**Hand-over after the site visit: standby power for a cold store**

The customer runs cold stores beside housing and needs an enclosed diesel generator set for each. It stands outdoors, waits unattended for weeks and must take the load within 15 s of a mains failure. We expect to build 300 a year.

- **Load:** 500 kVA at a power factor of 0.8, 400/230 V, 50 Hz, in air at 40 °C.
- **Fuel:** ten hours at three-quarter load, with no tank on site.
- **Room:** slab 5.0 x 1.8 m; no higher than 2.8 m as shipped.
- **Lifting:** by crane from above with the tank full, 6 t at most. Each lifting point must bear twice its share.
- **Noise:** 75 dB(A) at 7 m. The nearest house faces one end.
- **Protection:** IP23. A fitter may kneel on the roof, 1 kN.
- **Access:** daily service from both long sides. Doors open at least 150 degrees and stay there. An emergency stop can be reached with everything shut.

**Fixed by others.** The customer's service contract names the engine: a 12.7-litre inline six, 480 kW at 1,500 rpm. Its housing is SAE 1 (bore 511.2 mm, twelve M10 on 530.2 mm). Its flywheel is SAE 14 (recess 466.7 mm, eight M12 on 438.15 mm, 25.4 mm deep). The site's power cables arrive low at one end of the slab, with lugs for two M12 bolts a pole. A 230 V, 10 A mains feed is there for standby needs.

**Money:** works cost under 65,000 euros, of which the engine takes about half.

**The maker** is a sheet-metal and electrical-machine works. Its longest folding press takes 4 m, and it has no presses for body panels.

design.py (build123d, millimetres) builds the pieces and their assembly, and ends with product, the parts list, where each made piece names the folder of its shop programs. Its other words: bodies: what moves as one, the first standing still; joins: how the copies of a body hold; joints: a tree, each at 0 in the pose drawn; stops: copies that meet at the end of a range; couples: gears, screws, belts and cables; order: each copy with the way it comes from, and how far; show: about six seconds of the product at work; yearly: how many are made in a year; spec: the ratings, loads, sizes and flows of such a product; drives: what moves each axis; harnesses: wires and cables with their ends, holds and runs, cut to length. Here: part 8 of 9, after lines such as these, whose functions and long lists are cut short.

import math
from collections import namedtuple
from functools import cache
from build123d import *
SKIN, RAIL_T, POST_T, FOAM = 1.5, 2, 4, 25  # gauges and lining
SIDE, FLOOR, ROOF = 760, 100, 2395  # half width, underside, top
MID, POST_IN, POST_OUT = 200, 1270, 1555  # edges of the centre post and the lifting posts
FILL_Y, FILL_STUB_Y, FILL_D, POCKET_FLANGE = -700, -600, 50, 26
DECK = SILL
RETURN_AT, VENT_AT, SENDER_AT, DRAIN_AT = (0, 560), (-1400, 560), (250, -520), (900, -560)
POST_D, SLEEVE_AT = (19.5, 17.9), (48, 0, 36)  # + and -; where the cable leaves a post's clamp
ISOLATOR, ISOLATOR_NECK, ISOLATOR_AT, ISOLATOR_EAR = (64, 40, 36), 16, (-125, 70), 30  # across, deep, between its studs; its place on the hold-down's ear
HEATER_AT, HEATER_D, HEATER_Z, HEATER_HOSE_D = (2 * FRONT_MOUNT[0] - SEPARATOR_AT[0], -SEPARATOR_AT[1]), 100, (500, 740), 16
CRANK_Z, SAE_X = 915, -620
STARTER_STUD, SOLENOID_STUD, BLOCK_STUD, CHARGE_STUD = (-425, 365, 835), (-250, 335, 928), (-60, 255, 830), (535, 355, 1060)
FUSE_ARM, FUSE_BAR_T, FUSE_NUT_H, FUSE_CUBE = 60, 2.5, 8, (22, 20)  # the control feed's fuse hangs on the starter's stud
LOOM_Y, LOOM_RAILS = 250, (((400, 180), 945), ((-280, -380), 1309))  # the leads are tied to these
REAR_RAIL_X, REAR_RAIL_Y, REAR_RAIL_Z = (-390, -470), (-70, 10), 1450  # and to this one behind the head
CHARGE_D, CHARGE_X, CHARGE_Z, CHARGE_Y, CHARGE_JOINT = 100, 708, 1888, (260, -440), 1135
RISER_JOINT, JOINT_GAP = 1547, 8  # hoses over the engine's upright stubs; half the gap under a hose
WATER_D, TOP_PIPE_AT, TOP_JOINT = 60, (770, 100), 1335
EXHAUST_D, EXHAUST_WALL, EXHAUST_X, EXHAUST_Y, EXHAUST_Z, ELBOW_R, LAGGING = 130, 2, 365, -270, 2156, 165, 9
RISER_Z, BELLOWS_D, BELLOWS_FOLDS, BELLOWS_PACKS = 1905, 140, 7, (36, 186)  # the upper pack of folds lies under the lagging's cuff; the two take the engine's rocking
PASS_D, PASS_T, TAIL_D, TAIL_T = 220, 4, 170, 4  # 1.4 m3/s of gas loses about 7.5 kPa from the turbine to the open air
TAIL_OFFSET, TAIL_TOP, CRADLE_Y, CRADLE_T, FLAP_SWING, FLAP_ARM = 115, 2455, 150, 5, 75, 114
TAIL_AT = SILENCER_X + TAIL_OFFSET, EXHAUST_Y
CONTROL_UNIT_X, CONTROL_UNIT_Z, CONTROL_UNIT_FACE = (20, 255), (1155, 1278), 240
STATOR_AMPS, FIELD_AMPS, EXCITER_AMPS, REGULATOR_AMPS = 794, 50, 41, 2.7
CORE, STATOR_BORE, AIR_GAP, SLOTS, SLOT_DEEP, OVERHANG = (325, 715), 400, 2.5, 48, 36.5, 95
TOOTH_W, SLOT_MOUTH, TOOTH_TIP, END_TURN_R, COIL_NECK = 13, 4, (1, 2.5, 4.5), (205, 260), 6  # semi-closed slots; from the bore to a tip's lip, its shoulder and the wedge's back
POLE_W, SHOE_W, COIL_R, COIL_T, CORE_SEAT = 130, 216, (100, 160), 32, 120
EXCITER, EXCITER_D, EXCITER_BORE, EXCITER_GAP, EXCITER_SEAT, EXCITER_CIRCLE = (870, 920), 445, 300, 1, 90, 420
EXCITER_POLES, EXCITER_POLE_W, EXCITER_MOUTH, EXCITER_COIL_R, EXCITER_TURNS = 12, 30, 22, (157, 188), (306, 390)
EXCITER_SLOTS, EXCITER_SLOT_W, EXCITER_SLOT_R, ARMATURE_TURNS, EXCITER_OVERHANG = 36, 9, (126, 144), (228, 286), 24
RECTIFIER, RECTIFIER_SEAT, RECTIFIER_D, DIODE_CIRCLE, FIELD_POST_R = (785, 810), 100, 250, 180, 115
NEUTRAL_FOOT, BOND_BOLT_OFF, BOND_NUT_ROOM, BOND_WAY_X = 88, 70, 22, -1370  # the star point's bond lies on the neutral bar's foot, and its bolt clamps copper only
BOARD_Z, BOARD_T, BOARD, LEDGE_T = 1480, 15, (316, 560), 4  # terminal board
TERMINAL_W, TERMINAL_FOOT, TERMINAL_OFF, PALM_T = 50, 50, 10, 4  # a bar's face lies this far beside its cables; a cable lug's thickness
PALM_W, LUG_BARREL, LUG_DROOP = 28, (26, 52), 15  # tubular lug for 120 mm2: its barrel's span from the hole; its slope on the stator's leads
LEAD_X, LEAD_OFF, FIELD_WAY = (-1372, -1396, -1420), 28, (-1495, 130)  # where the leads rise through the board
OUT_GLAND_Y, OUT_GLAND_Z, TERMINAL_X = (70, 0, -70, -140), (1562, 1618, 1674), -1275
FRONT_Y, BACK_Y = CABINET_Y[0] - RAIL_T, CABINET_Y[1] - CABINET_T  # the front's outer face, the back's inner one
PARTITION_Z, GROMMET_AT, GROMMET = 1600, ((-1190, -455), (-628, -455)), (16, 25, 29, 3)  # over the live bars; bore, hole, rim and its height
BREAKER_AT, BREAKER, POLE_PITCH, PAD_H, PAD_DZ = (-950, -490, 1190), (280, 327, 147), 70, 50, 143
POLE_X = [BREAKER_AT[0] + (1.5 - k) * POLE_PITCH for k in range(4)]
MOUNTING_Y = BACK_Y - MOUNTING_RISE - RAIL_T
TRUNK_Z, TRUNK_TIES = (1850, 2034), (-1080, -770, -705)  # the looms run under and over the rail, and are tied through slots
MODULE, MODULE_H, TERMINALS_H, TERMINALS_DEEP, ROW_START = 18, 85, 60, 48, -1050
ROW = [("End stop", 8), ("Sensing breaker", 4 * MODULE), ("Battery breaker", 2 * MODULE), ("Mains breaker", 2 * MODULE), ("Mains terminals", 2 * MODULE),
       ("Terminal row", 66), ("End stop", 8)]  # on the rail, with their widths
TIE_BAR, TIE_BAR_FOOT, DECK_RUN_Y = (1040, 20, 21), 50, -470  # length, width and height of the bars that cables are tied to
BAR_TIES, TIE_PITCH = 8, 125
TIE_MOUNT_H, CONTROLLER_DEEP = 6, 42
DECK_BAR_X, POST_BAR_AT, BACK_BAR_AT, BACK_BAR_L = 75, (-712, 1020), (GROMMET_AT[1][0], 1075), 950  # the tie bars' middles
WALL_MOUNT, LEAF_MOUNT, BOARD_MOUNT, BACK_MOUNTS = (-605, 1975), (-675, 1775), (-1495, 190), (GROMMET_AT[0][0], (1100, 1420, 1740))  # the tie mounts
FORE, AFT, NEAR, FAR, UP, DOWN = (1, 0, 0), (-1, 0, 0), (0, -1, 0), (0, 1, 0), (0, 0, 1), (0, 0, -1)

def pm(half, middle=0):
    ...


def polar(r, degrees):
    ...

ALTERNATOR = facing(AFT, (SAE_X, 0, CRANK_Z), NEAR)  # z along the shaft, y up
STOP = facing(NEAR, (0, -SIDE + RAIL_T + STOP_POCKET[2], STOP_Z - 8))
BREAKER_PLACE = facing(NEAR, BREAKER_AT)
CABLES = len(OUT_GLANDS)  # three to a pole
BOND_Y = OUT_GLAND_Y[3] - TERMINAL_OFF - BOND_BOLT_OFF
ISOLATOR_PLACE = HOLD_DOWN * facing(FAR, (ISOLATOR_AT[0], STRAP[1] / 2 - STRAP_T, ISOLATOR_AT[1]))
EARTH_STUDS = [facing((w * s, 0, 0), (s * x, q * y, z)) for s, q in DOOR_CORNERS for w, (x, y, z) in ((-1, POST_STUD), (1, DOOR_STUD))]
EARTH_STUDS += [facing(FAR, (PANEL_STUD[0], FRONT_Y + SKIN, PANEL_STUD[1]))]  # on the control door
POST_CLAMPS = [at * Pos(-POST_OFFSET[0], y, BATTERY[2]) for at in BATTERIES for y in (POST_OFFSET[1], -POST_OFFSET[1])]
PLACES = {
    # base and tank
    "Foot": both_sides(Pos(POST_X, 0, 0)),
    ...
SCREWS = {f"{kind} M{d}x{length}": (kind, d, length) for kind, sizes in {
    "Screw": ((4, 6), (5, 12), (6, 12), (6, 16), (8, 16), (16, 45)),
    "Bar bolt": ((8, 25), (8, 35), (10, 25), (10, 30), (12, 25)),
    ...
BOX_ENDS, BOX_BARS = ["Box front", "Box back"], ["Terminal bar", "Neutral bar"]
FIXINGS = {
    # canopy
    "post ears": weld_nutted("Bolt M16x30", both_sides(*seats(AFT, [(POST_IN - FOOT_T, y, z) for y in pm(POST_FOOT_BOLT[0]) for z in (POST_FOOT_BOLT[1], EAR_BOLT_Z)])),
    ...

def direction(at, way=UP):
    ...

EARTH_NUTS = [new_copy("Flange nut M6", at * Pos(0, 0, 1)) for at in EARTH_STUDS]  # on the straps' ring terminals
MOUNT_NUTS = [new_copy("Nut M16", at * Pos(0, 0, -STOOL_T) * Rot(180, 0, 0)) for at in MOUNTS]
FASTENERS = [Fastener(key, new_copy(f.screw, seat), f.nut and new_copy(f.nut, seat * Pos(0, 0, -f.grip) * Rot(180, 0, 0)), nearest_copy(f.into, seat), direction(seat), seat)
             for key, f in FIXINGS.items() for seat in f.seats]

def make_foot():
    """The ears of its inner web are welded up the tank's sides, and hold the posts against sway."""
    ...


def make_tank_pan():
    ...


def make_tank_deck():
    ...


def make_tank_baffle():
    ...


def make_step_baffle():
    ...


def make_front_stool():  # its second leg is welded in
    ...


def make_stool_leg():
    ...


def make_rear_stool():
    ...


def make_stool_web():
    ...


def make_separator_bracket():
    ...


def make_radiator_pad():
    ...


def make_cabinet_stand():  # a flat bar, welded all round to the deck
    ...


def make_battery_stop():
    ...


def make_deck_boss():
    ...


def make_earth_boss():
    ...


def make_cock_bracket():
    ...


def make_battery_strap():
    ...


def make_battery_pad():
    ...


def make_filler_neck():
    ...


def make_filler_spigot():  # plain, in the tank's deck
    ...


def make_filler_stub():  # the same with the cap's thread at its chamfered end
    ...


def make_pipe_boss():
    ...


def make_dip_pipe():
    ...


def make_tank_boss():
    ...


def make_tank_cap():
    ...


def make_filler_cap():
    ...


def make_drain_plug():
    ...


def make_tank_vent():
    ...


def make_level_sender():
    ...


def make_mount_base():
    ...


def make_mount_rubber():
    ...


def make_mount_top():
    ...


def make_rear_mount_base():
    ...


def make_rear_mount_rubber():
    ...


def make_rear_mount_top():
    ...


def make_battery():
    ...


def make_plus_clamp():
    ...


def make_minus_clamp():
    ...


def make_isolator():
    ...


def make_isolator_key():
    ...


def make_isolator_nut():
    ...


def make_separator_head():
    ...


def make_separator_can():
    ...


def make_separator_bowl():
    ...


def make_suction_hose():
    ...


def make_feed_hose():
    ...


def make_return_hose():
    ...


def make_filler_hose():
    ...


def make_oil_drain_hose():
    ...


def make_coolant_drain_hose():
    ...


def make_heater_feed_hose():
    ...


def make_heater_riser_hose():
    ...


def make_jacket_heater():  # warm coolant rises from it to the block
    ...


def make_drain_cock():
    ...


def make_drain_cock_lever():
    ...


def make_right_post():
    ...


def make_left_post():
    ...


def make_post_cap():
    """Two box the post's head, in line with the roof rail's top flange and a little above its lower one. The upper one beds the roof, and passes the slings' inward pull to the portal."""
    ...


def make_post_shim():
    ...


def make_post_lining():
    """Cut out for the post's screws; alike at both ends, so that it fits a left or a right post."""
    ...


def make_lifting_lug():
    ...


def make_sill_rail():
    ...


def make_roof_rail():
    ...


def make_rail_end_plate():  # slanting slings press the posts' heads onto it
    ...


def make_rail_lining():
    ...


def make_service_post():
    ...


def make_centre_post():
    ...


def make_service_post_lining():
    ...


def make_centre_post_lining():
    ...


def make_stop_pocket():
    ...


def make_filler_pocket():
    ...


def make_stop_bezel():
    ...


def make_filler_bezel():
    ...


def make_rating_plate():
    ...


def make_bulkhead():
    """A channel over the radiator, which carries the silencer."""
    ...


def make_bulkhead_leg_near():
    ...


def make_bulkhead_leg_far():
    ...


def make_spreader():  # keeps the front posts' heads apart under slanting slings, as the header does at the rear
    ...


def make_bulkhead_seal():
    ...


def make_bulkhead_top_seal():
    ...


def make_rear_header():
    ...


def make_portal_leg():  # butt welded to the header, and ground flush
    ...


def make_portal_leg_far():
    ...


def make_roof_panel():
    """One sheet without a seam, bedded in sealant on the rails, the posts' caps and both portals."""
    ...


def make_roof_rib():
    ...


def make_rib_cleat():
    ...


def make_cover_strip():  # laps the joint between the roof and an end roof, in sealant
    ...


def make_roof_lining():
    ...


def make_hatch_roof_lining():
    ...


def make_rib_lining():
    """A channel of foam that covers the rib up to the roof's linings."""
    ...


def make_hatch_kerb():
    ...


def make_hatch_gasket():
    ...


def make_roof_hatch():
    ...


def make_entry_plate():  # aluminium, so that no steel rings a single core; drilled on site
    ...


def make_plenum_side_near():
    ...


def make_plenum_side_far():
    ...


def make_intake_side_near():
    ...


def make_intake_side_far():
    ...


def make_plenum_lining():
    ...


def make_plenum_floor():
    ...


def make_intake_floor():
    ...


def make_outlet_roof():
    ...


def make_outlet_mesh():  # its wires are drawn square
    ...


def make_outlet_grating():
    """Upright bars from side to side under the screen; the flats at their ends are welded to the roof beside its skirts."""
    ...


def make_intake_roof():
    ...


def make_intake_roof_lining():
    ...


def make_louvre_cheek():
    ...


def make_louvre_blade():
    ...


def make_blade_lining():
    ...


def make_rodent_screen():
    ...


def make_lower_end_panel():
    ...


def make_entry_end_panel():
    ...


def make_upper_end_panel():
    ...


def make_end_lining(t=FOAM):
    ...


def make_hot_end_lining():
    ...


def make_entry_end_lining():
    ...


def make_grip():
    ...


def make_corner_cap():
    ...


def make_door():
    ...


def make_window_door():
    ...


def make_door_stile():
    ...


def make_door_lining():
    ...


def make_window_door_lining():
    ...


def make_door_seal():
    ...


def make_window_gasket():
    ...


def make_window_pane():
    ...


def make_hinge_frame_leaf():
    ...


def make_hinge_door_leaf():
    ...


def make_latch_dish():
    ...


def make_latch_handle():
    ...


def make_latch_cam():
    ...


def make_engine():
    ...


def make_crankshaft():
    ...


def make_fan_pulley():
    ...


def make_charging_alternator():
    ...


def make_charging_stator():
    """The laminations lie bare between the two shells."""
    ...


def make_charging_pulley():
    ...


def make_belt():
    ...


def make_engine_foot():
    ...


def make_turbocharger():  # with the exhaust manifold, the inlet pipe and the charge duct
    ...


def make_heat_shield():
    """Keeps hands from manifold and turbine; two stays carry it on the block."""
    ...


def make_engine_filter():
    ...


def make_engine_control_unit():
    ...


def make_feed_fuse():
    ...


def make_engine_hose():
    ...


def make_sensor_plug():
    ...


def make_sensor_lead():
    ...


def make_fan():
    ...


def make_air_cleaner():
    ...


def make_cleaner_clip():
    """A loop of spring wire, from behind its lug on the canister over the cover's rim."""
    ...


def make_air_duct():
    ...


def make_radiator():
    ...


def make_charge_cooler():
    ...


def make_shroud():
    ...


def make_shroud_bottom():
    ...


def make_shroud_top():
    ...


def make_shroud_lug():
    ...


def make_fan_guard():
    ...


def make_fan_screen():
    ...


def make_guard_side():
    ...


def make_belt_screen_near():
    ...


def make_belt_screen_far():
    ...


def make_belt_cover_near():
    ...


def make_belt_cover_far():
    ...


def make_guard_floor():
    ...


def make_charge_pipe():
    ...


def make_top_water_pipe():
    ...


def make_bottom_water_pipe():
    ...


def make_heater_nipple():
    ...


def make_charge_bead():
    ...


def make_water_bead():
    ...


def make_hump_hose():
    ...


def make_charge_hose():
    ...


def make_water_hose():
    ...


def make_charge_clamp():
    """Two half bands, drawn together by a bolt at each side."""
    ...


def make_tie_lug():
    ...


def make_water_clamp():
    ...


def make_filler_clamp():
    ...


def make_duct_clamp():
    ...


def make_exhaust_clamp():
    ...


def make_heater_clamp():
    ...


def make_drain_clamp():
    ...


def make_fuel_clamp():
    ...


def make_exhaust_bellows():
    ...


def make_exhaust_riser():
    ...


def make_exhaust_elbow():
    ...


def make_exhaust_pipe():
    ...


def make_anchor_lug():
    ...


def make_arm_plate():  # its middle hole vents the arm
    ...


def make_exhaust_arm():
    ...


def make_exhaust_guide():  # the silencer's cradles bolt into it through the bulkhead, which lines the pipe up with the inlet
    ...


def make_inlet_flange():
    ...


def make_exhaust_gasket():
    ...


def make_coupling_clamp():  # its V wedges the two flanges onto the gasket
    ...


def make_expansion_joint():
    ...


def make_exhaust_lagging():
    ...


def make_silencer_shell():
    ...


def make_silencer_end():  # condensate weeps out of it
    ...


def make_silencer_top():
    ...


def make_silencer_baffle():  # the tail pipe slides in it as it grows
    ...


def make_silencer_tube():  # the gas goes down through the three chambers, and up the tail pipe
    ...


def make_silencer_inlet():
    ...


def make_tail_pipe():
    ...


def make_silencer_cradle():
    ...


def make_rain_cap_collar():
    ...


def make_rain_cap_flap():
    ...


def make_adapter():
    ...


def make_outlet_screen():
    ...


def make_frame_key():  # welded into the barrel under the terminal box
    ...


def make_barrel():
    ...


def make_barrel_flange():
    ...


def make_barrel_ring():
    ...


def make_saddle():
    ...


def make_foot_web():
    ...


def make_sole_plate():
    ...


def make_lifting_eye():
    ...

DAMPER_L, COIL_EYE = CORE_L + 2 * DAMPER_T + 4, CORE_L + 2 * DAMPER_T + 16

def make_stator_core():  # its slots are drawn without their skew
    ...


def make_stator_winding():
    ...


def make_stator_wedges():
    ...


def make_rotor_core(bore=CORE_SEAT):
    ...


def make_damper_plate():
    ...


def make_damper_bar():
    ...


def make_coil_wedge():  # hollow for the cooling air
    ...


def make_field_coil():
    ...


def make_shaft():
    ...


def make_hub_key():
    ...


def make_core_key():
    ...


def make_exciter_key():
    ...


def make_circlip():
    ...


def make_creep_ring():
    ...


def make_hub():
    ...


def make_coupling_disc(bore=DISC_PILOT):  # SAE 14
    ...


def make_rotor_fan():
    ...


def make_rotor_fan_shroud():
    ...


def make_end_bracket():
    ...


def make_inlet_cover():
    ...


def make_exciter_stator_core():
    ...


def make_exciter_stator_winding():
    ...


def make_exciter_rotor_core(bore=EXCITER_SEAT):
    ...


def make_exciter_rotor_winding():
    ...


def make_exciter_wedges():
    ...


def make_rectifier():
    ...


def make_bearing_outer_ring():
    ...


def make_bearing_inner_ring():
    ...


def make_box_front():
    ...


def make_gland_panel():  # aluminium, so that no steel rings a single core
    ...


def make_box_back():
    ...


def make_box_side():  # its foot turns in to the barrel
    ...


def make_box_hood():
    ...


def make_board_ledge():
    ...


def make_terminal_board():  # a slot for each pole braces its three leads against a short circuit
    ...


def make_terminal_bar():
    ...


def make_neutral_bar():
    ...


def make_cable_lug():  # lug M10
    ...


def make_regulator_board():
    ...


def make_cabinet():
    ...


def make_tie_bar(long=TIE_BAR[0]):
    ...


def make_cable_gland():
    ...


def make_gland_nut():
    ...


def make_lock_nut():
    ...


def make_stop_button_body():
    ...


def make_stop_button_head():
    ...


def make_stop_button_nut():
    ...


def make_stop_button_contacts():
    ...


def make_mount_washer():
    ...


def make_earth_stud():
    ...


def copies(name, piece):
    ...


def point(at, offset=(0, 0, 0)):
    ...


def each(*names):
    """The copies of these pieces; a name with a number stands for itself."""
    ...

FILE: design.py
# ---------------------------------------------------------------- wiring
# 400/230 V, 794 A, from the stator in star: Stator leads to the terminal bars, Power cables (three a pole) to the breaker; the site's cables bolt onto the load bars.
# 90 V, 3 A, from the stator's auxiliary winding: Regulator loom to the board and on to the exciter's field; Exciter and Field leads feed the poles through the rectifier, 120 V, 50 A.
# 24 V, from two batteries in series: Battery cables to the starter, the minus through the isolator; Charge lead from the belt's alternator, 100 A;
#   Engine loom from the feed fuse on the starter's stud, 30 A, to the battery breaker, C16.
#   Engine loom: the engine's control unit (supply, run, CAN; it reads speed, oil pressure and heat) and the starter's relay. Deck loom: level sender and stop button.
#   One contact of the stop button feeds the controller's run and crank outputs, the other the breaker's undervoltage release.
#   Cabinet loom: controller, current transformers (5 A), voltage taps through the sensing breaker (C2), the release, and the charger's output.
# 230 V, 8 A, from the site's mains at the mains terminals, through the mains breaker, C10: Deck loom to the jacket heater and the charger.
# The fan is turned by the belt. Star point, alternator frame, cabinet and doors are bonded to the base; the site's earth bolts onto the earth bar.
POLES, EARTH, POWER_CORE = ("L1", "L2", "L3", "N"), "green-yellow", "120 mm2 silicone black"
WIRED, GLAND_GRIP = "Minus clamp-2", 22  # the set is wired before its covers and canopy go on; where a gland closes on its cable


def end(on, by, at, out, row=None, **more):
    return {"on": on, "by": by, "at": [round(v, 2) for v in at], "out": list(out), **({"row": list(row)} if row else {}), **more}


def tie(on, at, along):
    return {"tie": on, "at": list(at), "along": list(along)}


def fork(at, along):
    return {"at": list(at), "along": list(along)}


def gland(k):
    at = PLACES["Cable gland"][k - 1]
    return {"by": f"Cable gland-{k}", "at": point(at, (0, 0, GLAND_GRIP)), "along": direction(at)}


def tie_mount(k, bundle):
    at = PLACES["Tie mount"][k - 1]
    return tie(f"Tie mount-{k}", point(at, (0, 0, TIE_MOUNT_H + bundle / 2)), direction(at, FORE))


def lug_end(bar, k):
    at = PLACES["Cable lug"][k]
    return end(bar, "ring M10", point(at, (LUG_BARREL[1], 0, TERMINAL_OFF)), direction(at, FORE), drawn=f"Cable lug-{k + 1}")


def post_end(k):
    at = POST_CLAMPS[k]
    return end(f"Battery-{k // 2 + 1}", "ring M10", point(at, SLEEVE_AT), direction(at, FORE), drawn=f"{('Plus', 'Minus')[k % 2]} clamp-{k // 2 + 1}")


def bolt_end(fixing, k, out, palm=PALM_T):
    """A lug under the head of this fixing's k-th bolt, which is drawn this far off the face."""
    bolt = [f for f in FASTENERS if f.fixing == fixing][k - 1]
    return end(bolt.screw, f"ring M{SCREWS[FIXINGS[fixing].screw][1]}", point(bolt.seat, (0, 0, -palm)), out, bolt.way)


def stud_end(k, out=DOWN):
    return end(f"Earth stud-{k}", "ring M6", point(EARTH_STUDS[k - 1]), out, direction(EARTH_STUDS[k - 1]))


def starter_end(out):
    """A lug on the copper nut of the fuse holder."""
    return end("Engine-1", "ring M10", point(PLACES["Feed fuse"][0], (0, 0, FUSE_NUT_H)), out, FAR)


def isolator_end(way):
    return end("Isolator-1", "ring M10", point(ISOLATOR_PLACE, (0, way * ISOLATOR[2] / 2, -ISOLATOR[1])), FORE, NEAR)


def rail_end(name, out, pitch, *ways):
    """These ways of a device on the DIN rail, counted from the left, on its upper or lower side."""
    half = (TERMINALS_H if "erminal" in name else MODULE_H) / 2
    pins = {str(k): point(PLACES[name][0], ((k - 0.5) * pitch - dict(ROW)[name] / 2, out[2] * half, 27)) for k in ways}
    return end(f"{name}-1", "ferrule", [sum(p[i] for p in pins.values()) / len(ways) for i in range(3)], out, FORE, pins=pins)


def machine_end(on, by, turn, at, out):
    """In the alternator's frame, turned about the shaft."""
    frame = ALTERNATOR * Rot(0, 0, turn)
    return end(on, by, point(frame, at), direction(frame, out))


def covered(cover, *via):
    return {"via": list(via), "cover": cover}

def single(name, net, wire, amps, a, b, *via, holds=None, cover=None, after=WIRED):
    """A harness of one wire."""
    run = ["a", *(list(v) if isinstance(v, tuple) else v for v in via), "b"]
    return {"name": name, **({"after": after} if after else {}), "ends": {"a": a, "b": b}, "holds": holds or {}, "runs": [covered(cover, *run) if cover else run],
            "wires": [[net, "a.1", "b.1", wire, *[amps] * bool(amps)]]}


def stator_lead(k):
    """Straight up from the end turns, and in one arc to its lug."""
    x, y, lug = LEAD_X[k % 3], OUT_GLAND_Y[k // 3] - LEAD_OFF, lug_end(each(*BOX_BARS)[k // 3], k)
    z, (c, s) = CRANK_Z + math.sqrt(END_TURN_R[1] ** 2 - y**2), polar(1, LUG_DROOP)
    long = lug["at"][2] - z + (lug["at"][0] - x) / (1 - s) * (math.radians(90 - LUG_DROOP) - c)
    return single(f"Stator lead {k + 1}", POLES[k // 3], POWER_CORE, round(STATOR_AMPS / 3), end("Stator winding-1", "lead", (x, y, z), UP), lug, math.ceil(long), (x, y, BOARD_Z))


def power_cable(k):
    ends = lug_end(each(*BOX_BARS)[k // 3], CABLES + k), lug_end(f"Line bar-{k // 3 + 1}", 2 * CABLES + k) | {"fitted_in_place": True}
    return single(f"Power cable {k + 1}", POLES[k // 3], POWER_CORE, round(STATOR_AMPS / 3), *ends, BOX_TAIL, "box", CABLE_LENGTHS[k // 3], "cabinet", CABINET_TAIL,
                  holds={"box": gland(k + 1), "cabinet": gland(CABLES + k + 1)})


CABLE_LENGTHS, BOX_TAIL, CABINET_TAIL = (670, 565, 460, 360), 60, 133  # between the glands, by pole; from a gland to its lug
COIL_ENDS, COIL_LEAD_OFF = pm(COIL_EYE / 2 + COIL_T, sum(CORE) / 2), 50
ROTOR_WIRE, STARTER_WIRE, BOND_WIRE = "10 mm2 silicone white", "70 mm2 flex black", f"70 mm2 flex {EARTH}"
SINGLES = [
    *map(stator_lead, range(CABLES)), *map(power_cable, range(CABLES)),
    *(single(f"Exciter lead {net}", net, ROTOR_WIRE, EXCITER_AMPS, machine_end("Exciter rotor winding-1", "lead", turn, (DIODE_CIRCLE / 2, 97, EXCITER[0] - EXCITER_OVERHANG), DOWN),
             machine_end("Rectifier-1", "screw", turn, (DIODE_CIRCLE / 2, 7, RECTIFIER[1] - 4), FAR), 110, after="Circlip-1") for net, turn in zip("UVW", (0, 120, 240))),
    *(single(f"Field lead {net}", net, ROTOR_WIRE, FIELD_AMPS, machine_end(f"Field coil-{k + 1}", "lead", 90 * k, (FIELD_POST_R, 0, COIL_ENDS[1]), UP),
             machine_end("Rectifier-1", "screw", 90 * k, (FIELD_POST_R, 0, RECTIFIER[0]), DOWN), 25, after="Circlip-1") for net, k in (("P+", 0), ("P-", 3))),
    *(single(f"Field link {k + 1}", f"P{k + 1}", ROTOR_WIRE, FIELD_AMPS, machine_end(f"Field coil-{k + 1}", "lead", 90 * k, (FIELD_POST_R, COIL_LEAD_OFF, COIL_ENDS[0]), DOWN),
             machine_end(f"Field coil-{k + 2}", "weld", 90 * (k + 1), (FIELD_POST_R, -COIL_LEAD_OFF, COIL_ENDS[0]), DOWN), 130, after="Circlip-1") for k in range(3)),
    single("Battery link", "B12", STARTER_WIRE, 100, post_end(1), post_end(2), 890),
    single("Battery plus cable", "B+", STARTER_WIRE, 100, post_end(0), starter_end(FORE), 440, (-330, 390, 720), cover="conduit 17"),
    single("Battery minus cable", "B0", STARTER_WIRE, 100, post_end(3), isolator_end(1), 575, cover="conduit 17"),
    single("Engine earth cable", "B-", STARTER_WIRE, 100, isolator_end(-1), end("Engine-1", "ring M10", BLOCK_STUD, FORE, FAR), 450, (30, 370, 720), (60, 285, 790), cover="conduit 17"),
    single("Charge lead", "B+", "25 mm2 silicone black", 100, end("Charging alternator-1", "ring M8", CHARGE_STUD, DOWN, AFT), starter_end(UP),
           240, "front", 116, "rear", 785, (60, 350, 945), (-280, 385, 950), cover="conduit 12",
           holds={name: tie("Engine-1", (x, LOOM_Y + 12, LOOM_RAILS[0][1]), AFT) for name, x in (("front", 375), ("rear", 260))}),
    single("Star point bond", "PE", BOND_WIRE, 0, bolt_end("bonds", 3, NEAR), bolt_end("star point", 1, AFT), 405, (-1300, -150, 1310), (BOND_WAY_X, BOND_Y, BOARD_Z)),
    single("Frame bond", "PE", BOND_WIRE, 0, bolt_end("bonds", 4, FORE), bolt_end("bonds", 2, AFT), 315, (-826, -324, 560), (-806, -327, 480)),
    single("Cabinet bond", "PE", BOND_WIRE, 0, bolt_end("earth bar", 1, (0, 0.6, -0.8), 0), bolt_end("bonds", 1, FORE), 580, (-1268, -400, 760), (-1275, -400, 500)),
    *(single(f"Door strap {k}", "PE", f"6 mm2 flex {EARTH}", 0, stud_end(2 * k - 1), stud_end(2 * k), 190, after=None) for k in range(1, 5)),
]
REGULATOR_LOOM = {
    "name": "Regulator loom", "after": WIRED,
    "ends": {**{name: {"board": "Regulator board-1", "ref": ref, "keyed": "coding pins"} for name, ref in (("aux", "J1"), ("field", "J2"), ("sense", "J3"))},
             "stator": machine_end("Stator winding-1", "lead", 120, (sum(END_TURN_R) / 2, 0, CORE[1] + OVERHANG), UP),
             "exciter": machine_end("Exciter stator winding-1", "lead", 105, (EXCITER_TURNS[1] / 2, 0, EXCITER[0] - 18), FORE)},
    "holds": {"machine": fork((-1470, 120, 1250), UP), "board": tie_mount(3, 8)},
    "runs": [["stator", 165, "machine"], ["exciter", 170, "machine"], covered("sleeve", "machine", 315, [*FIELD_WAY, BOARD_Z], "board"), ["board", 100, "aux"], ["board", 100, "field"], ["board", 150, "sense"]],
    "wires": [["Z1", "stator.1", "aux.1", "1 mm2 silicone yellow", REGULATOR_AMPS], ["Z2", "stator.2", "aux.2", "1 mm2 silicone yellow", REGULATOR_AMPS],
              ["L1", "stator.3", "sense.1", "1 mm2 silicone brown", 0.1], ["GND", "stator.4", "sense.2", "1 mm2 silicone blue", 0.1],
              ["F+", "exciter.1", "field.1", "1 mm2 silicone red", REGULATOR_AMPS], ["F-", "exciter.2", "field.2", "1 mm2 silicone black", REGULATOR_AMPS]],
}
WAY = 6  # the pitch of the terminals
ENGINE_LOOM = {
    "name": "Engine loom", "after": WIRED,
    "ends": {"breaker": rail_end("Battery breaker", DOWN, MODULE, 1, 2), "row": rail_end("Terminal row", DOWN, WAY, *range(1, 7)),
             "unit": end("Engine control unit-1", "Deutsch 6", (CONTROL_UNIT_X[0], CONTROL_UNIT_FACE - 14, CONTROL_UNIT_Z[1] - 18), AFT, UP),
             "plus": end("Feed fuse-1", "ring M8", point(PLACES["Feed fuse"][0], (FUSE_ARM, 0, FUSE_BAR_T + FUSE_CUBE[1])), FORE, FAR),
             "minus": end("Engine-1", "ring M10", BLOCK_STUD, UP, FAR), "relay": end("Engine-1", "ring M10", SOLENOID_STUD, UP, FAR)},
    "holds": {"rail": fork((-815, -500, 1840), FORE), "trunk": tie("Mounting plate-1", (TRUNK_TIES[2], MOUNTING_Y - 7, TRUNK_Z[0]), FORE), "gland": gland(2 * CABLES + 1),
              "rear": tie("Engine-1", (REAR_RAIL_X[1], sum(REAR_RAIL_Y) / 2, REAR_RAIL_Z + 14), FAR),
              "head": tie("Engine-1", (-345, LOOM_Y, LOOM_RAILS[1][1] + 14), FORE), "starter": fork((-225, 325, 1100), DOWN)},
    "runs": [["breaker", 175, "rail"], ["row", 90, "rail"], covered("tape", "rail", 135, "trunk", 335, [-610, -480, 1950], "gland"),
             covered("conduit 14", "gland", 790, [-590, -330, 1900], [-470, -150, 1590], "rear", 450, [-495, 80, 1445], [-495, 170, 1385], [-460, 240, 1345], "head"),
             covered("tape", "head", 360, "unit"), covered("conduit 12", "head", 300, "starter"), ["starter", 170, "relay"], ["starter", 340, "minus"], covered("sleeve", "starter", 440, [-300, 410, 850], "plus")],
    "wires": [["B+", "plus.1", "breaker.1", "6 mm2 flex red", 12], ["B-", "minus.1", "breaker.2", "6 mm2 flex black", 12],
              ["+24V", "row.1", "unit.1", "AWG14 flex red", 8], ["0V", "row.2", "unit.2", "AWG14 flex black", 8], ["RUN", "row.3", "unit.3", "1 mm2 flex white", 0.5],
              ["CRANK", "row.4", "relay.1", "1 mm2 flex grey", 2], ["CANH", "row.5", "unit.4", "0.5 mm2 flex yellow, twisted", 0.1], ["CANL", "row.6", "unit.5", "0.5 mm2 flex green, twisted", 0.1]],
}
DECK_TIES = {f"deck {k + 1}": tie("Tie bar-1", (DECK_BAR_X + (k - (BAR_TIES - 1) / 2) * TIE_PITCH, DECK_RUN_Y, DECK + TIE_BAR[2] + (6 if k else 8.5)), FORE) for k in range(BAR_TIES)}
POST_TIES = {f"post {k + 1}": tie("Tie bar-2", (RAIL_T - MID + TIE_BAR[2] + 5, POST_BAR_AT[0], POST_BAR_AT[1] + (k - (BAR_TIES - 1) / 2) * TIE_PITCH), UP) for k in range(BAR_TIES)}
BACK_TIES = {f"back {k + 4}": tie("Cabinet tie bar-1", (BACK_BAR_AT[0], BACK_Y - TIE_BAR[2] - 8.5, BACK_BAR_AT[1] - k * TIE_PITCH), DOWN) for k in range(-3, 4)}


def tied(names):
    """From tie to tie along a bar."""
    return [word for name in names for word in (TIE_PITCH + 1, name)][1:]


STOP_BACK = point(STOP, (0, 0, -47))
DECK_LOOM = {
    "name": "Deck loom", "after": "Filler hose-1",
    "ends": {"row": rail_end("Terminal row", DOWN, WAY, *range(7, 12)), "mains": rail_end("Mains breaker", DOWN, MODULE, 1, 2), "earth": rail_end("Mains terminals", DOWN, WAY, 5, 6),
             "charger": end("Battery charger-1", "ferrule", point(PLACES["Battery charger"][0], (67.5, 20, 35)), FORE, UP, pitch=7.5),
             "stop": end("Stop button contacts-1", "ferrule", STOP_BACK, FAR, pins={str(k + 1): point(STOP, (u, v, -47)) for k, (u, v) in enumerate(((-5, 12), (-5, -12), (5, 12), (5, -12)))}),
             "sender": end("Level sender-1", "Superseal 2", point(PLACES["Level sender"][0], (-16, 0, 20)), AFT, FAR),
             "heater": end("Jacket heater-1", "ferrule", (HEATER_AT[0] - 40, HEATER_AT[1], HEATER_Z[0] - 25), AFT, FAR, pitch=7.5)},
    "holds": {"supply": fork((-870, -462, 1800), FORE), "rail": fork((-770, -462, 1800), FORE), **BACK_TIES, "gland": gland(2 * CABLES + 2), **dict(list(DECK_TIES.items())[:6]), **POST_TIES},
    "runs": [["mains", 115, "supply"], ["earth", 160, "rail"], ["charger", 95, "supply"], ["supply", 105, "rail"], ["row", 125, "rail"],
             covered("braid", "rail", 415, [*GROMMET_AT[1], PARTITION_Z], *tied(BACK_TIES)), covered("conduit 12", "back 7", 295, "gland", 190, "deck 1"),
             covered("braid", "deck 1", 455, [-170, -620, 440], *tied(POST_TIES)), covered("braid", "post 8", 345, [-70, -610, 1600], "stop"),
             covered("braid", *tied(list(DECK_TIES)[:4])), ["deck 4", 220, "sender"], covered("braid", *tied(list(DECK_TIES)[3:6]), 245, "heater")],
    "wires": [["+24V", "row.7", "stop.1", "1.5 mm2 flex red", 3], ["+24V", "row.7", "stop.3", "1.5 mm2 flex red", 0.3], ["STOP", "row.9", "stop.2", "1.5 mm2 flex orange", 3],
              ["TRIP", "row.10", "stop.4", "1.5 mm2 flex violet", 0.3], ["LEVEL", "row.11", "sender.1", "0.75 mm2 flex white", 0.1], ["0V", "row.8", "sender.2", "0.75 mm2 flex black", 0.1],
              *(wire for load, way, amps in (("heater", 5, 6.5), ("charger", 6, 1.5)) for wire in (
                  ["L", "mains.1", f"{load}.1", "1.5 mm2 flex brown", amps], ["N", "mains.2", f"{load}.2", "1.5 mm2 flex blue", amps], ["PE", f"earth.{way}", f"{load}.3", f"1.5 mm2 flex {EARTH}"]))],
}
CONTROLLER = PLACES["Controller"][0]
CABINET_LOOM = {
    "name": "Cabinet loom", "after": "Controller-1",
    "ends": {"row": rail_end("Terminal row", UP, WAY, *range(1, 12)), "battery": rail_end("Battery breaker", UP, MODULE, 1, 2),
             "sensed": rail_end("Sensing breaker", UP, MODULE, 1, 2, 3, 4), "sensing": rail_end("Sensing breaker", DOWN, MODULE, 1, 2, 3, 4),
             "mains": rail_end("Mains breaker", UP, MODULE, 1, 2), "site": rail_end("Mains terminals", UP, WAY, 1, 2, 3),
             "earth": end("Earth rail-1", "ferrule", point(PLACES["Earth rail"][0], (2.5 * MODULE, -5, 7)), DOWN, FORE, pitch=MODULE), "door": stud_end(9, FORE),
             "charger": end("Battery charger-1", "ferrule", point(PLACES["Battery charger"][0], (-67.5, 20, 35)), AFT, UP, pitch=7.5),
             "breaker": end("Breaker-1", "ferrule", point(BREAKER_PLACE, (-BREAKER[0] / 2, 40, 60)), AFT, UP, pitch=7.5),
             **{f"ct {k + 1}": end(f"Current transformer-{k + 1}", "ferrule", point(at, (0, -38, 0)), DOWN, FORE, pitch=12) for k, at in enumerate(PLACES["Current transformer"])},
             **{name: end("Controller-1", f"pluggable 5.08 {ways}", point(CONTROLLER, (0, v, -CONTROLLER_DEEP)), FAR, FORE) for name, ways, v in (("control", 8, 45), ("metering", 10, -45))}},
    "holds": {**{name: tie("Mounting plate-1", (x, MOUNTING_Y - 9, TRUNK_Z[1]), FORE) for name, x in zip(("left", "middle", "right"), TRUNK_TIES)},
              "breakers": fork((-975, -460, 2050), FORE), "terminals": fork((-895, -460, 2050), FORE),
              "wall": tie_mount(1, 15), "leaf": tie_mount(2, 15), "low": tie_mount(4, 9), "bars": tie_mount(5, 12), "high": tie_mount(6, 12),
              "bar 2": fork((POLE_X[1] - 45, -590, 920), AFT), "bar 3": fork((POLE_X[2] - 45, -590, 920), AFT), "side": fork((BACK_MOUNTS[0] + 20, -450, 1880), UP)},
    "runs": [["ct 1", 150, "bar 2"], ["ct 2", 80, "bar 2"], ["bar 2", 75, "bar 3"], ["ct 3", 80, "bar 3"], covered("ties", "bar 3", 375, [-1190, -540, 970], "low", 325, "bars"), covered("ties", "breaker", 285, "bars"),
             covered("ties", "bars", 330, [*GROMMET_AT[0], PARTITION_Z], "high", 150, "side"), ["charger", 180, "side"], ["sensing", 190, "side"], covered("ties", "side", 205, "left", 115, "breakers"),
             ["sensed", 70, "breakers"], ["battery", 90, "terminals"], ["breakers", 85, "terminals"], ["mains", 65, "terminals"], ["site", 185, "middle"], ["terminals", 135, "middle"],
             ["row", 95, "middle"], ["earth", 125, "middle"], ["middle", 67, "right"],
             covered("spiral", "right", 275, [-590, -540, 2050], "wall", 280, "leaf"), covered("ties", "leaf", 215, "control"), covered("ties", "leaf", 205, "metering"), ["leaf", 135, "door"]],
    "wires": [["+24V", "battery.1", "row.1", "2.5 mm2 flex red", 12], ["0V", "battery.2", "row.2", "2.5 mm2 flex black", 12],
              ["+24V", "charger.1", "battery.1", "2.5 mm2 flex red", 10], ["0V", "charger.2", "battery.2", "2.5 mm2 flex black", 10],
              ["+24V", "row.7", "control.1", "1.5 mm2 flex red", 1], ["0V", "row.8", "control.2", "1.5 mm2 flex black", 1], ["STOP", "row.9", "control.3", "1.5 mm2 flex orange", 3],
              ["RUN", "row.3", "control.4", "0.75 mm2 flex white", 0.5], ["CRANK", "row.4", "control.5", "0.75 mm2 flex grey", 2], ["LEVEL", "row.11", "control.6", "0.5 mm2 flex white", 0.1],
              ["CANH", "row.5", "control.7", "0.5 mm2 flex yellow, twisted", 0.1], ["CANL", "row.6", "control.8", "0.5 mm2 flex green, twisted", 0.1],
              ["TRIP", "row.10", "breaker.5", "1.5 mm2 flex violet", 0.3], ["0V", "row.8", "breaker.6", "1.5 mm2 flex black", 0.3],
              *(wire for k, (net, colour) in enumerate(zip(POLES, ("brown", "black", "grey", "blue")), 1) for wire in (
                  [net, f"breaker.{k}", f"sensing.{k}", f"1.5 mm2 flex {colour}", 0.1], [f"{net} sensed", f"sensed.{k}", f"metering.{k}", f"0.75 mm2 flex {colour}", 0.1])),
              *([f"CT{k} S{side}", f"ct {k}.{side}", f"metering.{2 + 2 * k + side}", "1.5 mm2 flex black", 5] for k in (1, 2, 3) for side in (1, 2)),
              ["L in", "site.1", "mains.1", "1.5 mm2 flex brown", 8], ["N in", "site.2", "mains.2", "1.5 mm2 flex blue", 8],
              ["PE", "site.3", "earth.1", f"2.5 mm2 flex {EARTH}"], ["PE", "door.1", "earth.2", f"2.5 mm2 flex {EARTH}"]],
}
HARNESSES = [*SINGLES, REGULATOR_LOOM, ENGINE_LOOM, DECK_LOOM, CABINET_LOOM]
FLOWS = [{"of": medium, "bar": bar, "in": list(start), "out": list(stop), "bore": bore} for medium, bar, bore, start, stop in (
    ("diesel", 0.05, 38, (0, FILL_STUB_Y, DECK + 20), (*DRAIN_AT, FLOOR + 60)),
    ("exhaust", 0.075, 120, (EXHAUST_X, EXHAUST_Y, RISER_Z), (*TAIL_AT, TAIL_TOP - TAIL_D)),
    ("air", 2.5, 90, (CHARGE_X, CHARGE_Y[0], RISER_JOINT + CHARGE_D), (CHARGE_JOINT - CHARGE_D, CHARGE_Y[0], CHARGE_Z)),
    ("coolant", 1, 50, (*TOP_PIPE_AT, RISER_JOINT + WATER_D), (TOP_JOINT - WATER_D, TOP_PIPE_AT[1], CHARGE_Z)))]

if __name__ == "__main__":
    assembly = Compound(children=[
        *copies("Foot", make_foot()),  # Foot
        *copies("Tank pan", make_tank_pan()),  # Tank pan
        *copies("Tank deck", make_tank_deck()),  # Tank deck
        *copies("Tank baffle", make_tank_baffle()),  # Tank baffle
        *copies("Step baffle", make_step_baffle()),  # Step baffle
        *copies("Front stool", make_front_stool()),  # Front stool
        *copies("Stool leg", make_stool_leg()),  # Stool leg
        *copies("Stool web", make_stool_web()),  # Stool web
        *copies("Rear stool", make_rear_stool()),  # Rear stool
        *copies("Separator bracket", make_separator_bracket()),  # Separator bracket
        *copies("Heater bracket", make_separator_bracket()),  # Heater bracket
        *copies("Radiator pad", make_radiator_pad()),  # Radiator pad
        *copies("Cabinet stand", make_cabinet_stand()),  # Cabinet stand
        *copies("Battery stop", make_battery_stop()),  # Battery stop
        *copies("Deck boss", make_deck_boss()),  # Deck boss
        *copies("Earth boss", make_earth_boss()),  # Earth boss
        *copies("Tie bar", make_tie_bar()),  # Tie bar
        *copies("Cock bracket", make_cock_bracket()),  # Cock bracket
        *copies("Filler neck", make_filler_neck()),  # Filler neck
        *copies("Filler spigot", make_filler_spigot()),  # Filler spigot
        *copies("Filler stub", make_filler_stub()),  # Filler stub
        *copies("Pipe boss", make_pipe_boss()),  # Pipe boss
        *copies("Dip pipe", make_dip_pipe()),  # Dip pipe
        *copies("Tank boss", make_tank_boss()),  # Tank boss
        *copies("Tank vent", make_tank_vent()),  # Tank vent
        *copies("Level sender", make_level_sender()),  # Level sender
        *copies("Drain plug", make_drain_plug()),  # Drain plug
        *copies("Tank cap", make_tank_cap()),  # Tank cap
        *copies("Mount base", make_mount_base()),  # Mount base
        *copies("Mount rubber", make_mount_rubber()),  # Mount rubber
        *copies("Mount top", make_mount_top()),  # Mount top
        *copies("Rear mount base", make_rear_mount_base()),  # Rear mount base
        *copies("Rear mount rubber", make_rear_mount_rubber()),  # Rear mount rubber
        *copies("Rear mount top", make_rear_mount_top()),  # Rear mount top
        *copies("Mount washer", make_mount_washer()),  # Mount washer
        *copies("Battery", make_battery()),  # Battery
        *copies("Plus clamp", make_plus_clamp()),  # Plus clamp
        *copies("Minus clamp", make_minus_clamp()),  # Minus clamp
        *copies("Isolator", make_isolator()),  # Isolator
        *copies("Isolator key", make_isolator_key()),  # Isolator key
        *copies("Isolator nut", make_isolator_nut()),  # Isolator nut
        *copies("Battery strap", make_battery_strap()),  # Battery strap
        *copies("Battery pad", make_battery_pad()),  # Battery pad
        *copies("Separator head", make_separator_head()),  # Separator head
        *copies("Separator can", make_separator_can()),  # Separator can
        *copies("Separator bowl", make_separator_bowl()),  # Separator bowl
        *copies("Suction hose", make_suction_hose()),  # Suction hose
        *copies("Fuel clamp", make_fuel_clamp()),  # Fuel clamp
        *copies("Feed hose", make_feed_hose()),  # Feed hose
        *copies("Return hose", make_return_hose()),  # Return hose
        *copies("Drain cock", make_drain_cock()),  # Drain cock
        *copies("Drain cock lever", make_drain_cock_lever()),  # Drain cock lever
        *copies("Drain cock nut", make_lock_nut()),  # Drain cock nut
        *copies("Oil drain hose", make_oil_drain_hose()),  # Oil drain hose
        *copies("Coolant drain hose", make_coolant_drain_hose()),  # Coolant drain hose
        *copies("Drain clamp", make_drain_clamp()),  # Drain clamp
        *copies("Jacket heater", make_jacket_heater()),  # Jacket heater
        *copies("Heater feed hose", make_heater_feed_hose()),  # Heater feed hose
        *copies("Heater riser hose", make_heater_riser_hose()),  # Heater riser hose
        *copies("Heater clamp", make_heater_clamp()),  # Heater clamp
        *copies("Right post", make_right_post()),  # Right post
        *copies("Left post", make_left_post()),  # Left post
        *copies("Post cap", make_post_cap()),  # Post cap
        *copies("Post shim", make_post_shim()),  # Post shim
        *copies("Post lining", make_post_lining()),  # Post lining
        *copies("Lifting lug", make_lifting_lug()),  # Lifting lug
        *copies("Sill rail", make_sill_rail()),  # Sill rail
        *copies("Roof rail", make_roof_rail()),  # Roof rail
        *copies("Rail end plate", make_rail_end_plate()),  # Rail end plate
        *copies("Rail lining", make_rail_lining()),  # Rail lining
        *copies("Service post", make_service_post()),  # Service post
        *copies("Centre post", make_centre_post()),  # Centre post
        *copies("Service post lining", make_service_post_lining()),  # Service post lining
        *copies("Centre post lining", make_centre_post_lining()),  # Centre post lining
        *copies("Stop pocket", make_stop_pocket()),  # Stop pocket
        *copies("Stop bezel", make_stop_bezel()),  # Stop bezel
        *copies("Filler pocket", make_filler_pocket()),  # Filler pocket
        *copies("Filler bezel", make_filler_bezel()),  # Filler bezel
        *copies("Filler cap", make_filler_cap()),  # Filler cap
        *copies("Filler hose", make_filler_hose()),  # Filler hose
        *copies("Filler clamp", make_filler_clamp()),  # Filler clamp
        *copies("Rating plate", make_rating_plate()),  # Rating plate
        *copies("Stop button body", make_stop_button_body()),  # Stop button body
        *copies("Stop button head", make_stop_button_head()),  # Stop button head
        *copies("Stop button nut", make_stop_button_nut()),  # Stop button nut
        *copies("Stop button contacts", make_stop_button_contacts()),  # Stop button contacts
        *copies("Bulkhead", make_bulkhead()),  # Bulkhead
        *copies("Bulkhead leg near", make_bulkhead_leg_near()),  # Bulkhead leg near
        *copies("Bulkhead leg far", make_bulkhead_leg_far()),  # Bulkhead leg far
        *copies("Spreader", make_spreader()),  # Spreader
        *copies("Bulkhead seal", make_bulkhead_seal()),  # Bulkhead seal
        *copies("Bulkhead top seal", make_bulkhead_top_seal()),  # Bulkhead top seal
        *copies("Rear header", make_rear_header()),  # Rear header
        *copies("Portal leg", make_portal_leg()),  # Portal leg
        *copies("Portal leg far", make_portal_leg_far()),  # Portal leg far
        *copies("Roof panel", make_roof_panel()),  # Roof panel
        *copies("Roof rib", make_roof_rib()),  # Roof rib
        *copies("Rib cleat", make_rib_cleat()),  # Rib cleat
        *copies("Cover strip", make_cover_strip()),  # Cover strip
        *copies("Roof lining", make_roof_lining()),  # Roof lining
        *copies("Hatch roof lining", make_hatch_roof_lining()),  # Hatch roof lining
        *copies("Rib lining", make_rib_lining()),  # Rib lining
        *copies("Hatch kerb", make_hatch_kerb()),  # Hatch kerb
        *copies("Hatch gasket", make_hatch_gasket()),  # Hatch gasket
        *copies("Roof hatch", make_roof_hatch()),  # Roof hatch
        *copies("Plenum side near", make_plenum_side_near()),  # Plenum side near
        *copies("Plenum side far", make_plenum_side_far()),  # Plenum side far
        *copies("Plenum lining", make_plenum_lining()),  # Plenum lining
        *copies("Plenum floor", make_plenum_floor()),  # Plenum floor
        *copies("Outlet roof", make_outlet_roof()),  # Outlet roof
        *copies("Outlet mesh", make_outlet_mesh()),  # Outlet mesh
        *copies("Outlet grating", make_outlet_grating()),  # Outlet grating
        *copies("Intake side near", make_intake_side_near()),  # Intake side near
        *copies("Intake side far", make_intake_side_far()),  # Intake side far
        *copies("Intake floor", make_intake_floor()),  # Intake floor
        *copies("Entry plate", make_entry_plate()),  # Entry plate
        *copies("Intake roof", make_intake_roof()),  # Intake roof
        *copies("Intake roof lining", make_intake_roof_lining()),  # Intake roof lining
        *copies("Louvre cheek", make_louvre_cheek()),  # Louvre cheek
        *copies("Louvre blade", make_louvre_blade()),  # Louvre blade
        *copies("Blade lining", make_blade_lining()),  # Blade lining
        *copies("Rodent screen", make_rodent_screen()),  # Rodent screen
        *copies("Lower end panel", make_lower_end_panel()),  # Lower end panel
        *copies("Entry end panel", make_entry_end_panel()),  # Entry end panel
        *copies("Upper end panel", make_upper_end_panel()),  # Upper end panel
        *copies("End lining", make_end_lining()),  # End lining
        *copies("Hot end lining", make_hot_end_lining()),  # Hot end lining
        *copies("Entry end lining", make_entry_end_lining()),  # Entry end lining
        *copies("Grip", make_grip()),  # Grip
        *copies("Corner cap", make_corner_cap()),  # Corner cap
        *copies("Door", make_door()),  # Door
        *copies("Window door", make_window_door()),  # Window door
        *copies("Door stile", make_door_stile()),  # Door stile
        *copies("Door lining", make_door_lining()),  # Door lining
        *copies("Window door lining", make_window_door_lining()),  # Window door lining
        *copies("Door seal", make_door_seal()),  # Door seal
        *copies("Window gasket", make_window_gasket()),  # Window gasket
        *copies("Window pane", make_window_pane()),  # Window pane
        *copies("Hinge frame leaf", make_hinge_frame_leaf()),  # Hinge frame leaf
        *copies("Hinge door leaf", make_hinge_door_leaf()),  # Hinge door leaf
        *copies("Earth stud", make_earth_stud()),  # Earth stud
        *copies("Latch dish", make_latch_dish()),  # Latch dish
        *copies("Latch handle", make_latch_handle()),  # Latch handle
        *copies("Latch cam", make_latch_cam()),  # Latch cam
        *copies("Engine", make_engine()),  # Engine
        *copies("Crankshaft", make_crankshaft()),  # Crankshaft
        *copies("Engine foot", make_engine_foot()),  # Engine foot
        *copies("Turbocharger", make_turbocharger()),  # Turbocharger
        *copies("Heat shield", make_heat_shield()),  # Heat shield
        *copies("Engine filter", make_engine_filter()),  # Engine filter
        *copies("Engine control unit", make_engine_control_unit()),  # Engine control unit
        *copies("Feed fuse", make_feed_fuse()),  # Feed fuse
        *copies("Engine hose", make_engine_hose()),  # Engine hose
        *copies("Sensor lead", make_sensor_lead()),  # Sensor lead
        *copies("Sensor plug", make_sensor_plug()),  # Sensor plug
        *copies("Charging alternator", make_charging_alternator()),  # Charging alternator
        *copies("Charging stator", make_charging_stator()),  # Charging stator
        *copies("Charging pulley", make_charging_pulley()),  # Charging pulley
        *copies("Fan pulley", make_fan_pulley()),  # Fan pulley
        *copies("Belt", make_belt()),  # Belt
        *copies("Fan", make_fan()),  # Fan
        *copies("Air cleaner", make_air_cleaner()),  # Air cleaner
        *copies("Cleaner clip", make_cleaner_clip()),  # Cleaner clip
        *copies("Air duct", make_air_duct()),  # Air duct
        *copies("Duct clamp", make_duct_clamp()),  # Duct clamp
        *copies("Radiator", make_radiator()),  # Radiator
        *copies("Charge cooler", make_charge_cooler()),  # Charge cooler
        *copies("Shroud", make_shroud()),  # Shroud
        *copies("Shroud bottom", make_shroud_bottom()),  # Shroud bottom
        *copies("Shroud top", make_shroud_top()),  # Shroud top
        *copies("Shroud lug", make_shroud_lug()),  # Shroud lug
        *copies("Fan guard", make_fan_guard()),  # Fan guard
        *copies("Fan screen", make_fan_screen()),  # Fan screen
        *copies("Guard side", make_guard_side()),  # Guard side
        *copies("Belt screen near", make_belt_screen_near()),  # Belt screen near
        *copies("Belt screen far", make_belt_screen_far()),  # Belt screen far
        *copies("Belt cover near", make_belt_cover_near()),  # Belt cover near
        *copies("Belt cover far", make_belt_cover_far()),  # Belt cover far
        *copies("Guard floor", make_guard_floor()),  # Guard floor
        *copies("Charge pipe", make_charge_pipe()),  # Charge pipe
        *copies("Hot charge pipe", make_charge_pipe()),  # Hot charge pipe
        *copies("Charge bead", make_charge_bead()),  # Charge bead
        *copies("Tie lug", make_tie_lug()),  # Tie lug
        *copies("Hump hose", make_hump_hose()),  # Hump hose
        *copies("Charge hose", make_charge_hose()),  # Charge hose
        *copies("Hot hump hose", make_hump_hose()),  # Hot hump hose
        *copies("Hot charge hose", make_charge_hose()),  # Hot charge hose
        *copies("Charge clamp", make_charge_clamp()),  # Charge clamp
        *copies("Top water pipe", make_top_water_pipe()),  # Top water pipe
        *copies("Bottom water pipe", make_bottom_water_pipe()),  # Bottom water pipe
        *copies("Water bead", make_water_bead()),  # Water bead
        *copies("Heater nipple", make_heater_nipple()),  # Heater nipple
        *copies("Water hose", make_water_hose()),  # Water hose

        *copies("Water clamp", make_water_clamp()),  # Water clamp
        *copies("Exhaust bellows", make_exhaust_bellows()),  # Exhaust bellows
        *copies("Exhaust riser", make_exhaust_riser()),  # Exhaust riser
        *copies("Exhaust elbow", make_exhaust_elbow()),  # Exhaust elbow
        *copies("Exhaust pipe", make_exhaust_pipe()),  # Exhaust pipe
        *copies("Expansion joint", make_expansion_joint()),  # Expansion joint
        *copies("Exhaust lagging", make_exhaust_lagging()),  # Exhaust lagging
        *copies("Exhaust clamp", make_exhaust_clamp()),  # Exhaust clamp
        *copies("Anchor lug", make_anchor_lug()),  # Anchor lug
        *copies("Arm plate", make_arm_plate()),  # Arm plate
        *copies("Exhaust arm", make_exhaust_arm()),  # Exhaust arm
        *copies("Exhaust guide", make_exhaust_guide()),  # Exhaust guide
        *copies("Exhaust gasket", make_exhaust_gasket()),  # Exhaust gasket
        *copies("Coupling clamp", make_coupling_clamp()),  # Coupling clamp
        *copies("Inlet flange", make_inlet_flange()),  # Inlet flange
        *copies("Silencer shell", make_silencer_shell()),  # Silencer shell
        *copies("Silencer end", make_silencer_end()),  # Silencer end
        *copies("Silencer top", make_silencer_top()),  # Silencer top
        *copies("Silencer baffle", make_silencer_baffle()),  # Silencer baffle
        *copies("Silencer tube", make_silencer_tube()),  # Silencer tube
        *copies("Silencer inlet", make_silencer_inlet()),  # Silencer inlet
        *copies("Tail pipe", make_tail_pipe()),  # Tail pipe
        *copies("Silencer cradle", make_silencer_cradle()),  # Silencer cradle
        *copies("Rain cap collar", make_rain_cap_collar()),  # Rain cap collar
        *copies("Rain cap flap", make_rain_cap_flap()),  # Rain cap flap
        *copies("Adapter", make_adapter()),  # Adapter
        *copies("Outlet screen", make_outlet_screen()),  # Outlet screen
        *copies("Barrel", make_barrel()),  # Barrel
        *copies("Barrel flange", make_barrel_flange()),  # Barrel flange
        *copies("Barrel ring", make_barrel_ring()),  # Barrel ring
        *copies("Saddle", make_saddle()),  # Saddle
        *copies("Foot web", make_foot_web()),  # Foot web
        *copies("Sole plate", make_sole_plate()),  # Sole plate
        *copies("Lifting eye", make_lifting_eye()),  # Lifting eye
        *copies("Stator core", make_stator_core()),  # Stator core
        *copies("Stator winding", make_stator_winding()),  # Stator winding
        *copies("Stator wedges", make_stator_wedges()),  # Stator wedges
        *copies("Frame key", make_frame_key()),  # Frame key
        *copies("End bracket", make_end_bracket()),  # End bracket
        *copies("Inlet cover", make_inlet_cover()),  # Inlet cover
        *copies("Exciter stator core", make_exciter_stator_core()),  # Exciter stator core
        *copies("Exciter stator winding", make_exciter_stator_winding()),  # Exciter stator winding
        *copies("Shaft", make_shaft()),  # Shaft
        *copies("Rotor core", make_rotor_core()),  # Rotor core
        *copies("Damper plate", make_damper_plate()),  # Damper plate
        *copies("Damper bar", make_damper_bar()),  # Damper bar
        *copies("Coil wedge", make_coil_wedge()),  # Coil wedge
        *copies("Field coil", make_field_coil()),  # Field coil
        *copies("Exciter rotor core", make_exciter_rotor_core()),  # Exciter rotor core
        *copies("Exciter rotor winding", make_exciter_rotor_winding()),  # Exciter rotor winding
        *copies("Exciter wedges", make_exciter_wedges()),  # Exciter wedges
        *copies("Rectifier", make_rectifier()),  # Rectifier
        *copies("Bearing inner ring", make_bearing_inner_ring()),  # Bearing inner ring
        *copies("Bearing outer ring", make_bearing_outer_ring()),  # Bearing outer ring
        *copies("Circlip", make_circlip()),  # Circlip
        *copies("Creep ring", make_creep_ring()),  # Creep ring
        *copies("Hub", make_hub()),  # Hub
        *copies("Hub key", make_hub_key()),  # Hub key
        *copies("Core key", make_core_key()),  # Core key
        *copies("Exciter key", make_exciter_key()),  # Exciter key
        *copies("Rotor fan", make_rotor_fan()),  # Rotor fan
        *copies("Rotor fan shroud", make_rotor_fan_shroud()),  # Rotor fan shroud
        *copies("Coupling disc", make_coupling_disc()),  # Coupling disc
        *copies("Box front", make_box_front()),  # Box front
        *copies("Gland panel", make_gland_panel()),  # Gland panel
        *copies("Box back", make_box_back()),  # Box back
        *copies("Box side", make_box_side()),  # Box side
        *copies("Box hood", make_box_hood()),  # Box hood
        *copies("Board ledge", make_board_ledge()),  # Board ledge
        *copies("Terminal board", make_terminal_board()),  # Terminal board
        *copies("Terminal bar", make_terminal_bar()),  # Terminal bar
        *copies("Neutral bar", make_neutral_bar()),  # Neutral bar
        *copies("Cable lug", make_cable_lug()),  # Cable lug
        *copies("Regulator board", make_regulator_board()),  # Regulator board
        *copies("Cable gland", make_cable_gland()),  # Cable gland
        *copies("Gland nut", make_gland_nut()),  # Gland nut
        *copies("Cabinet", make_cabinet()),  # Cabinet
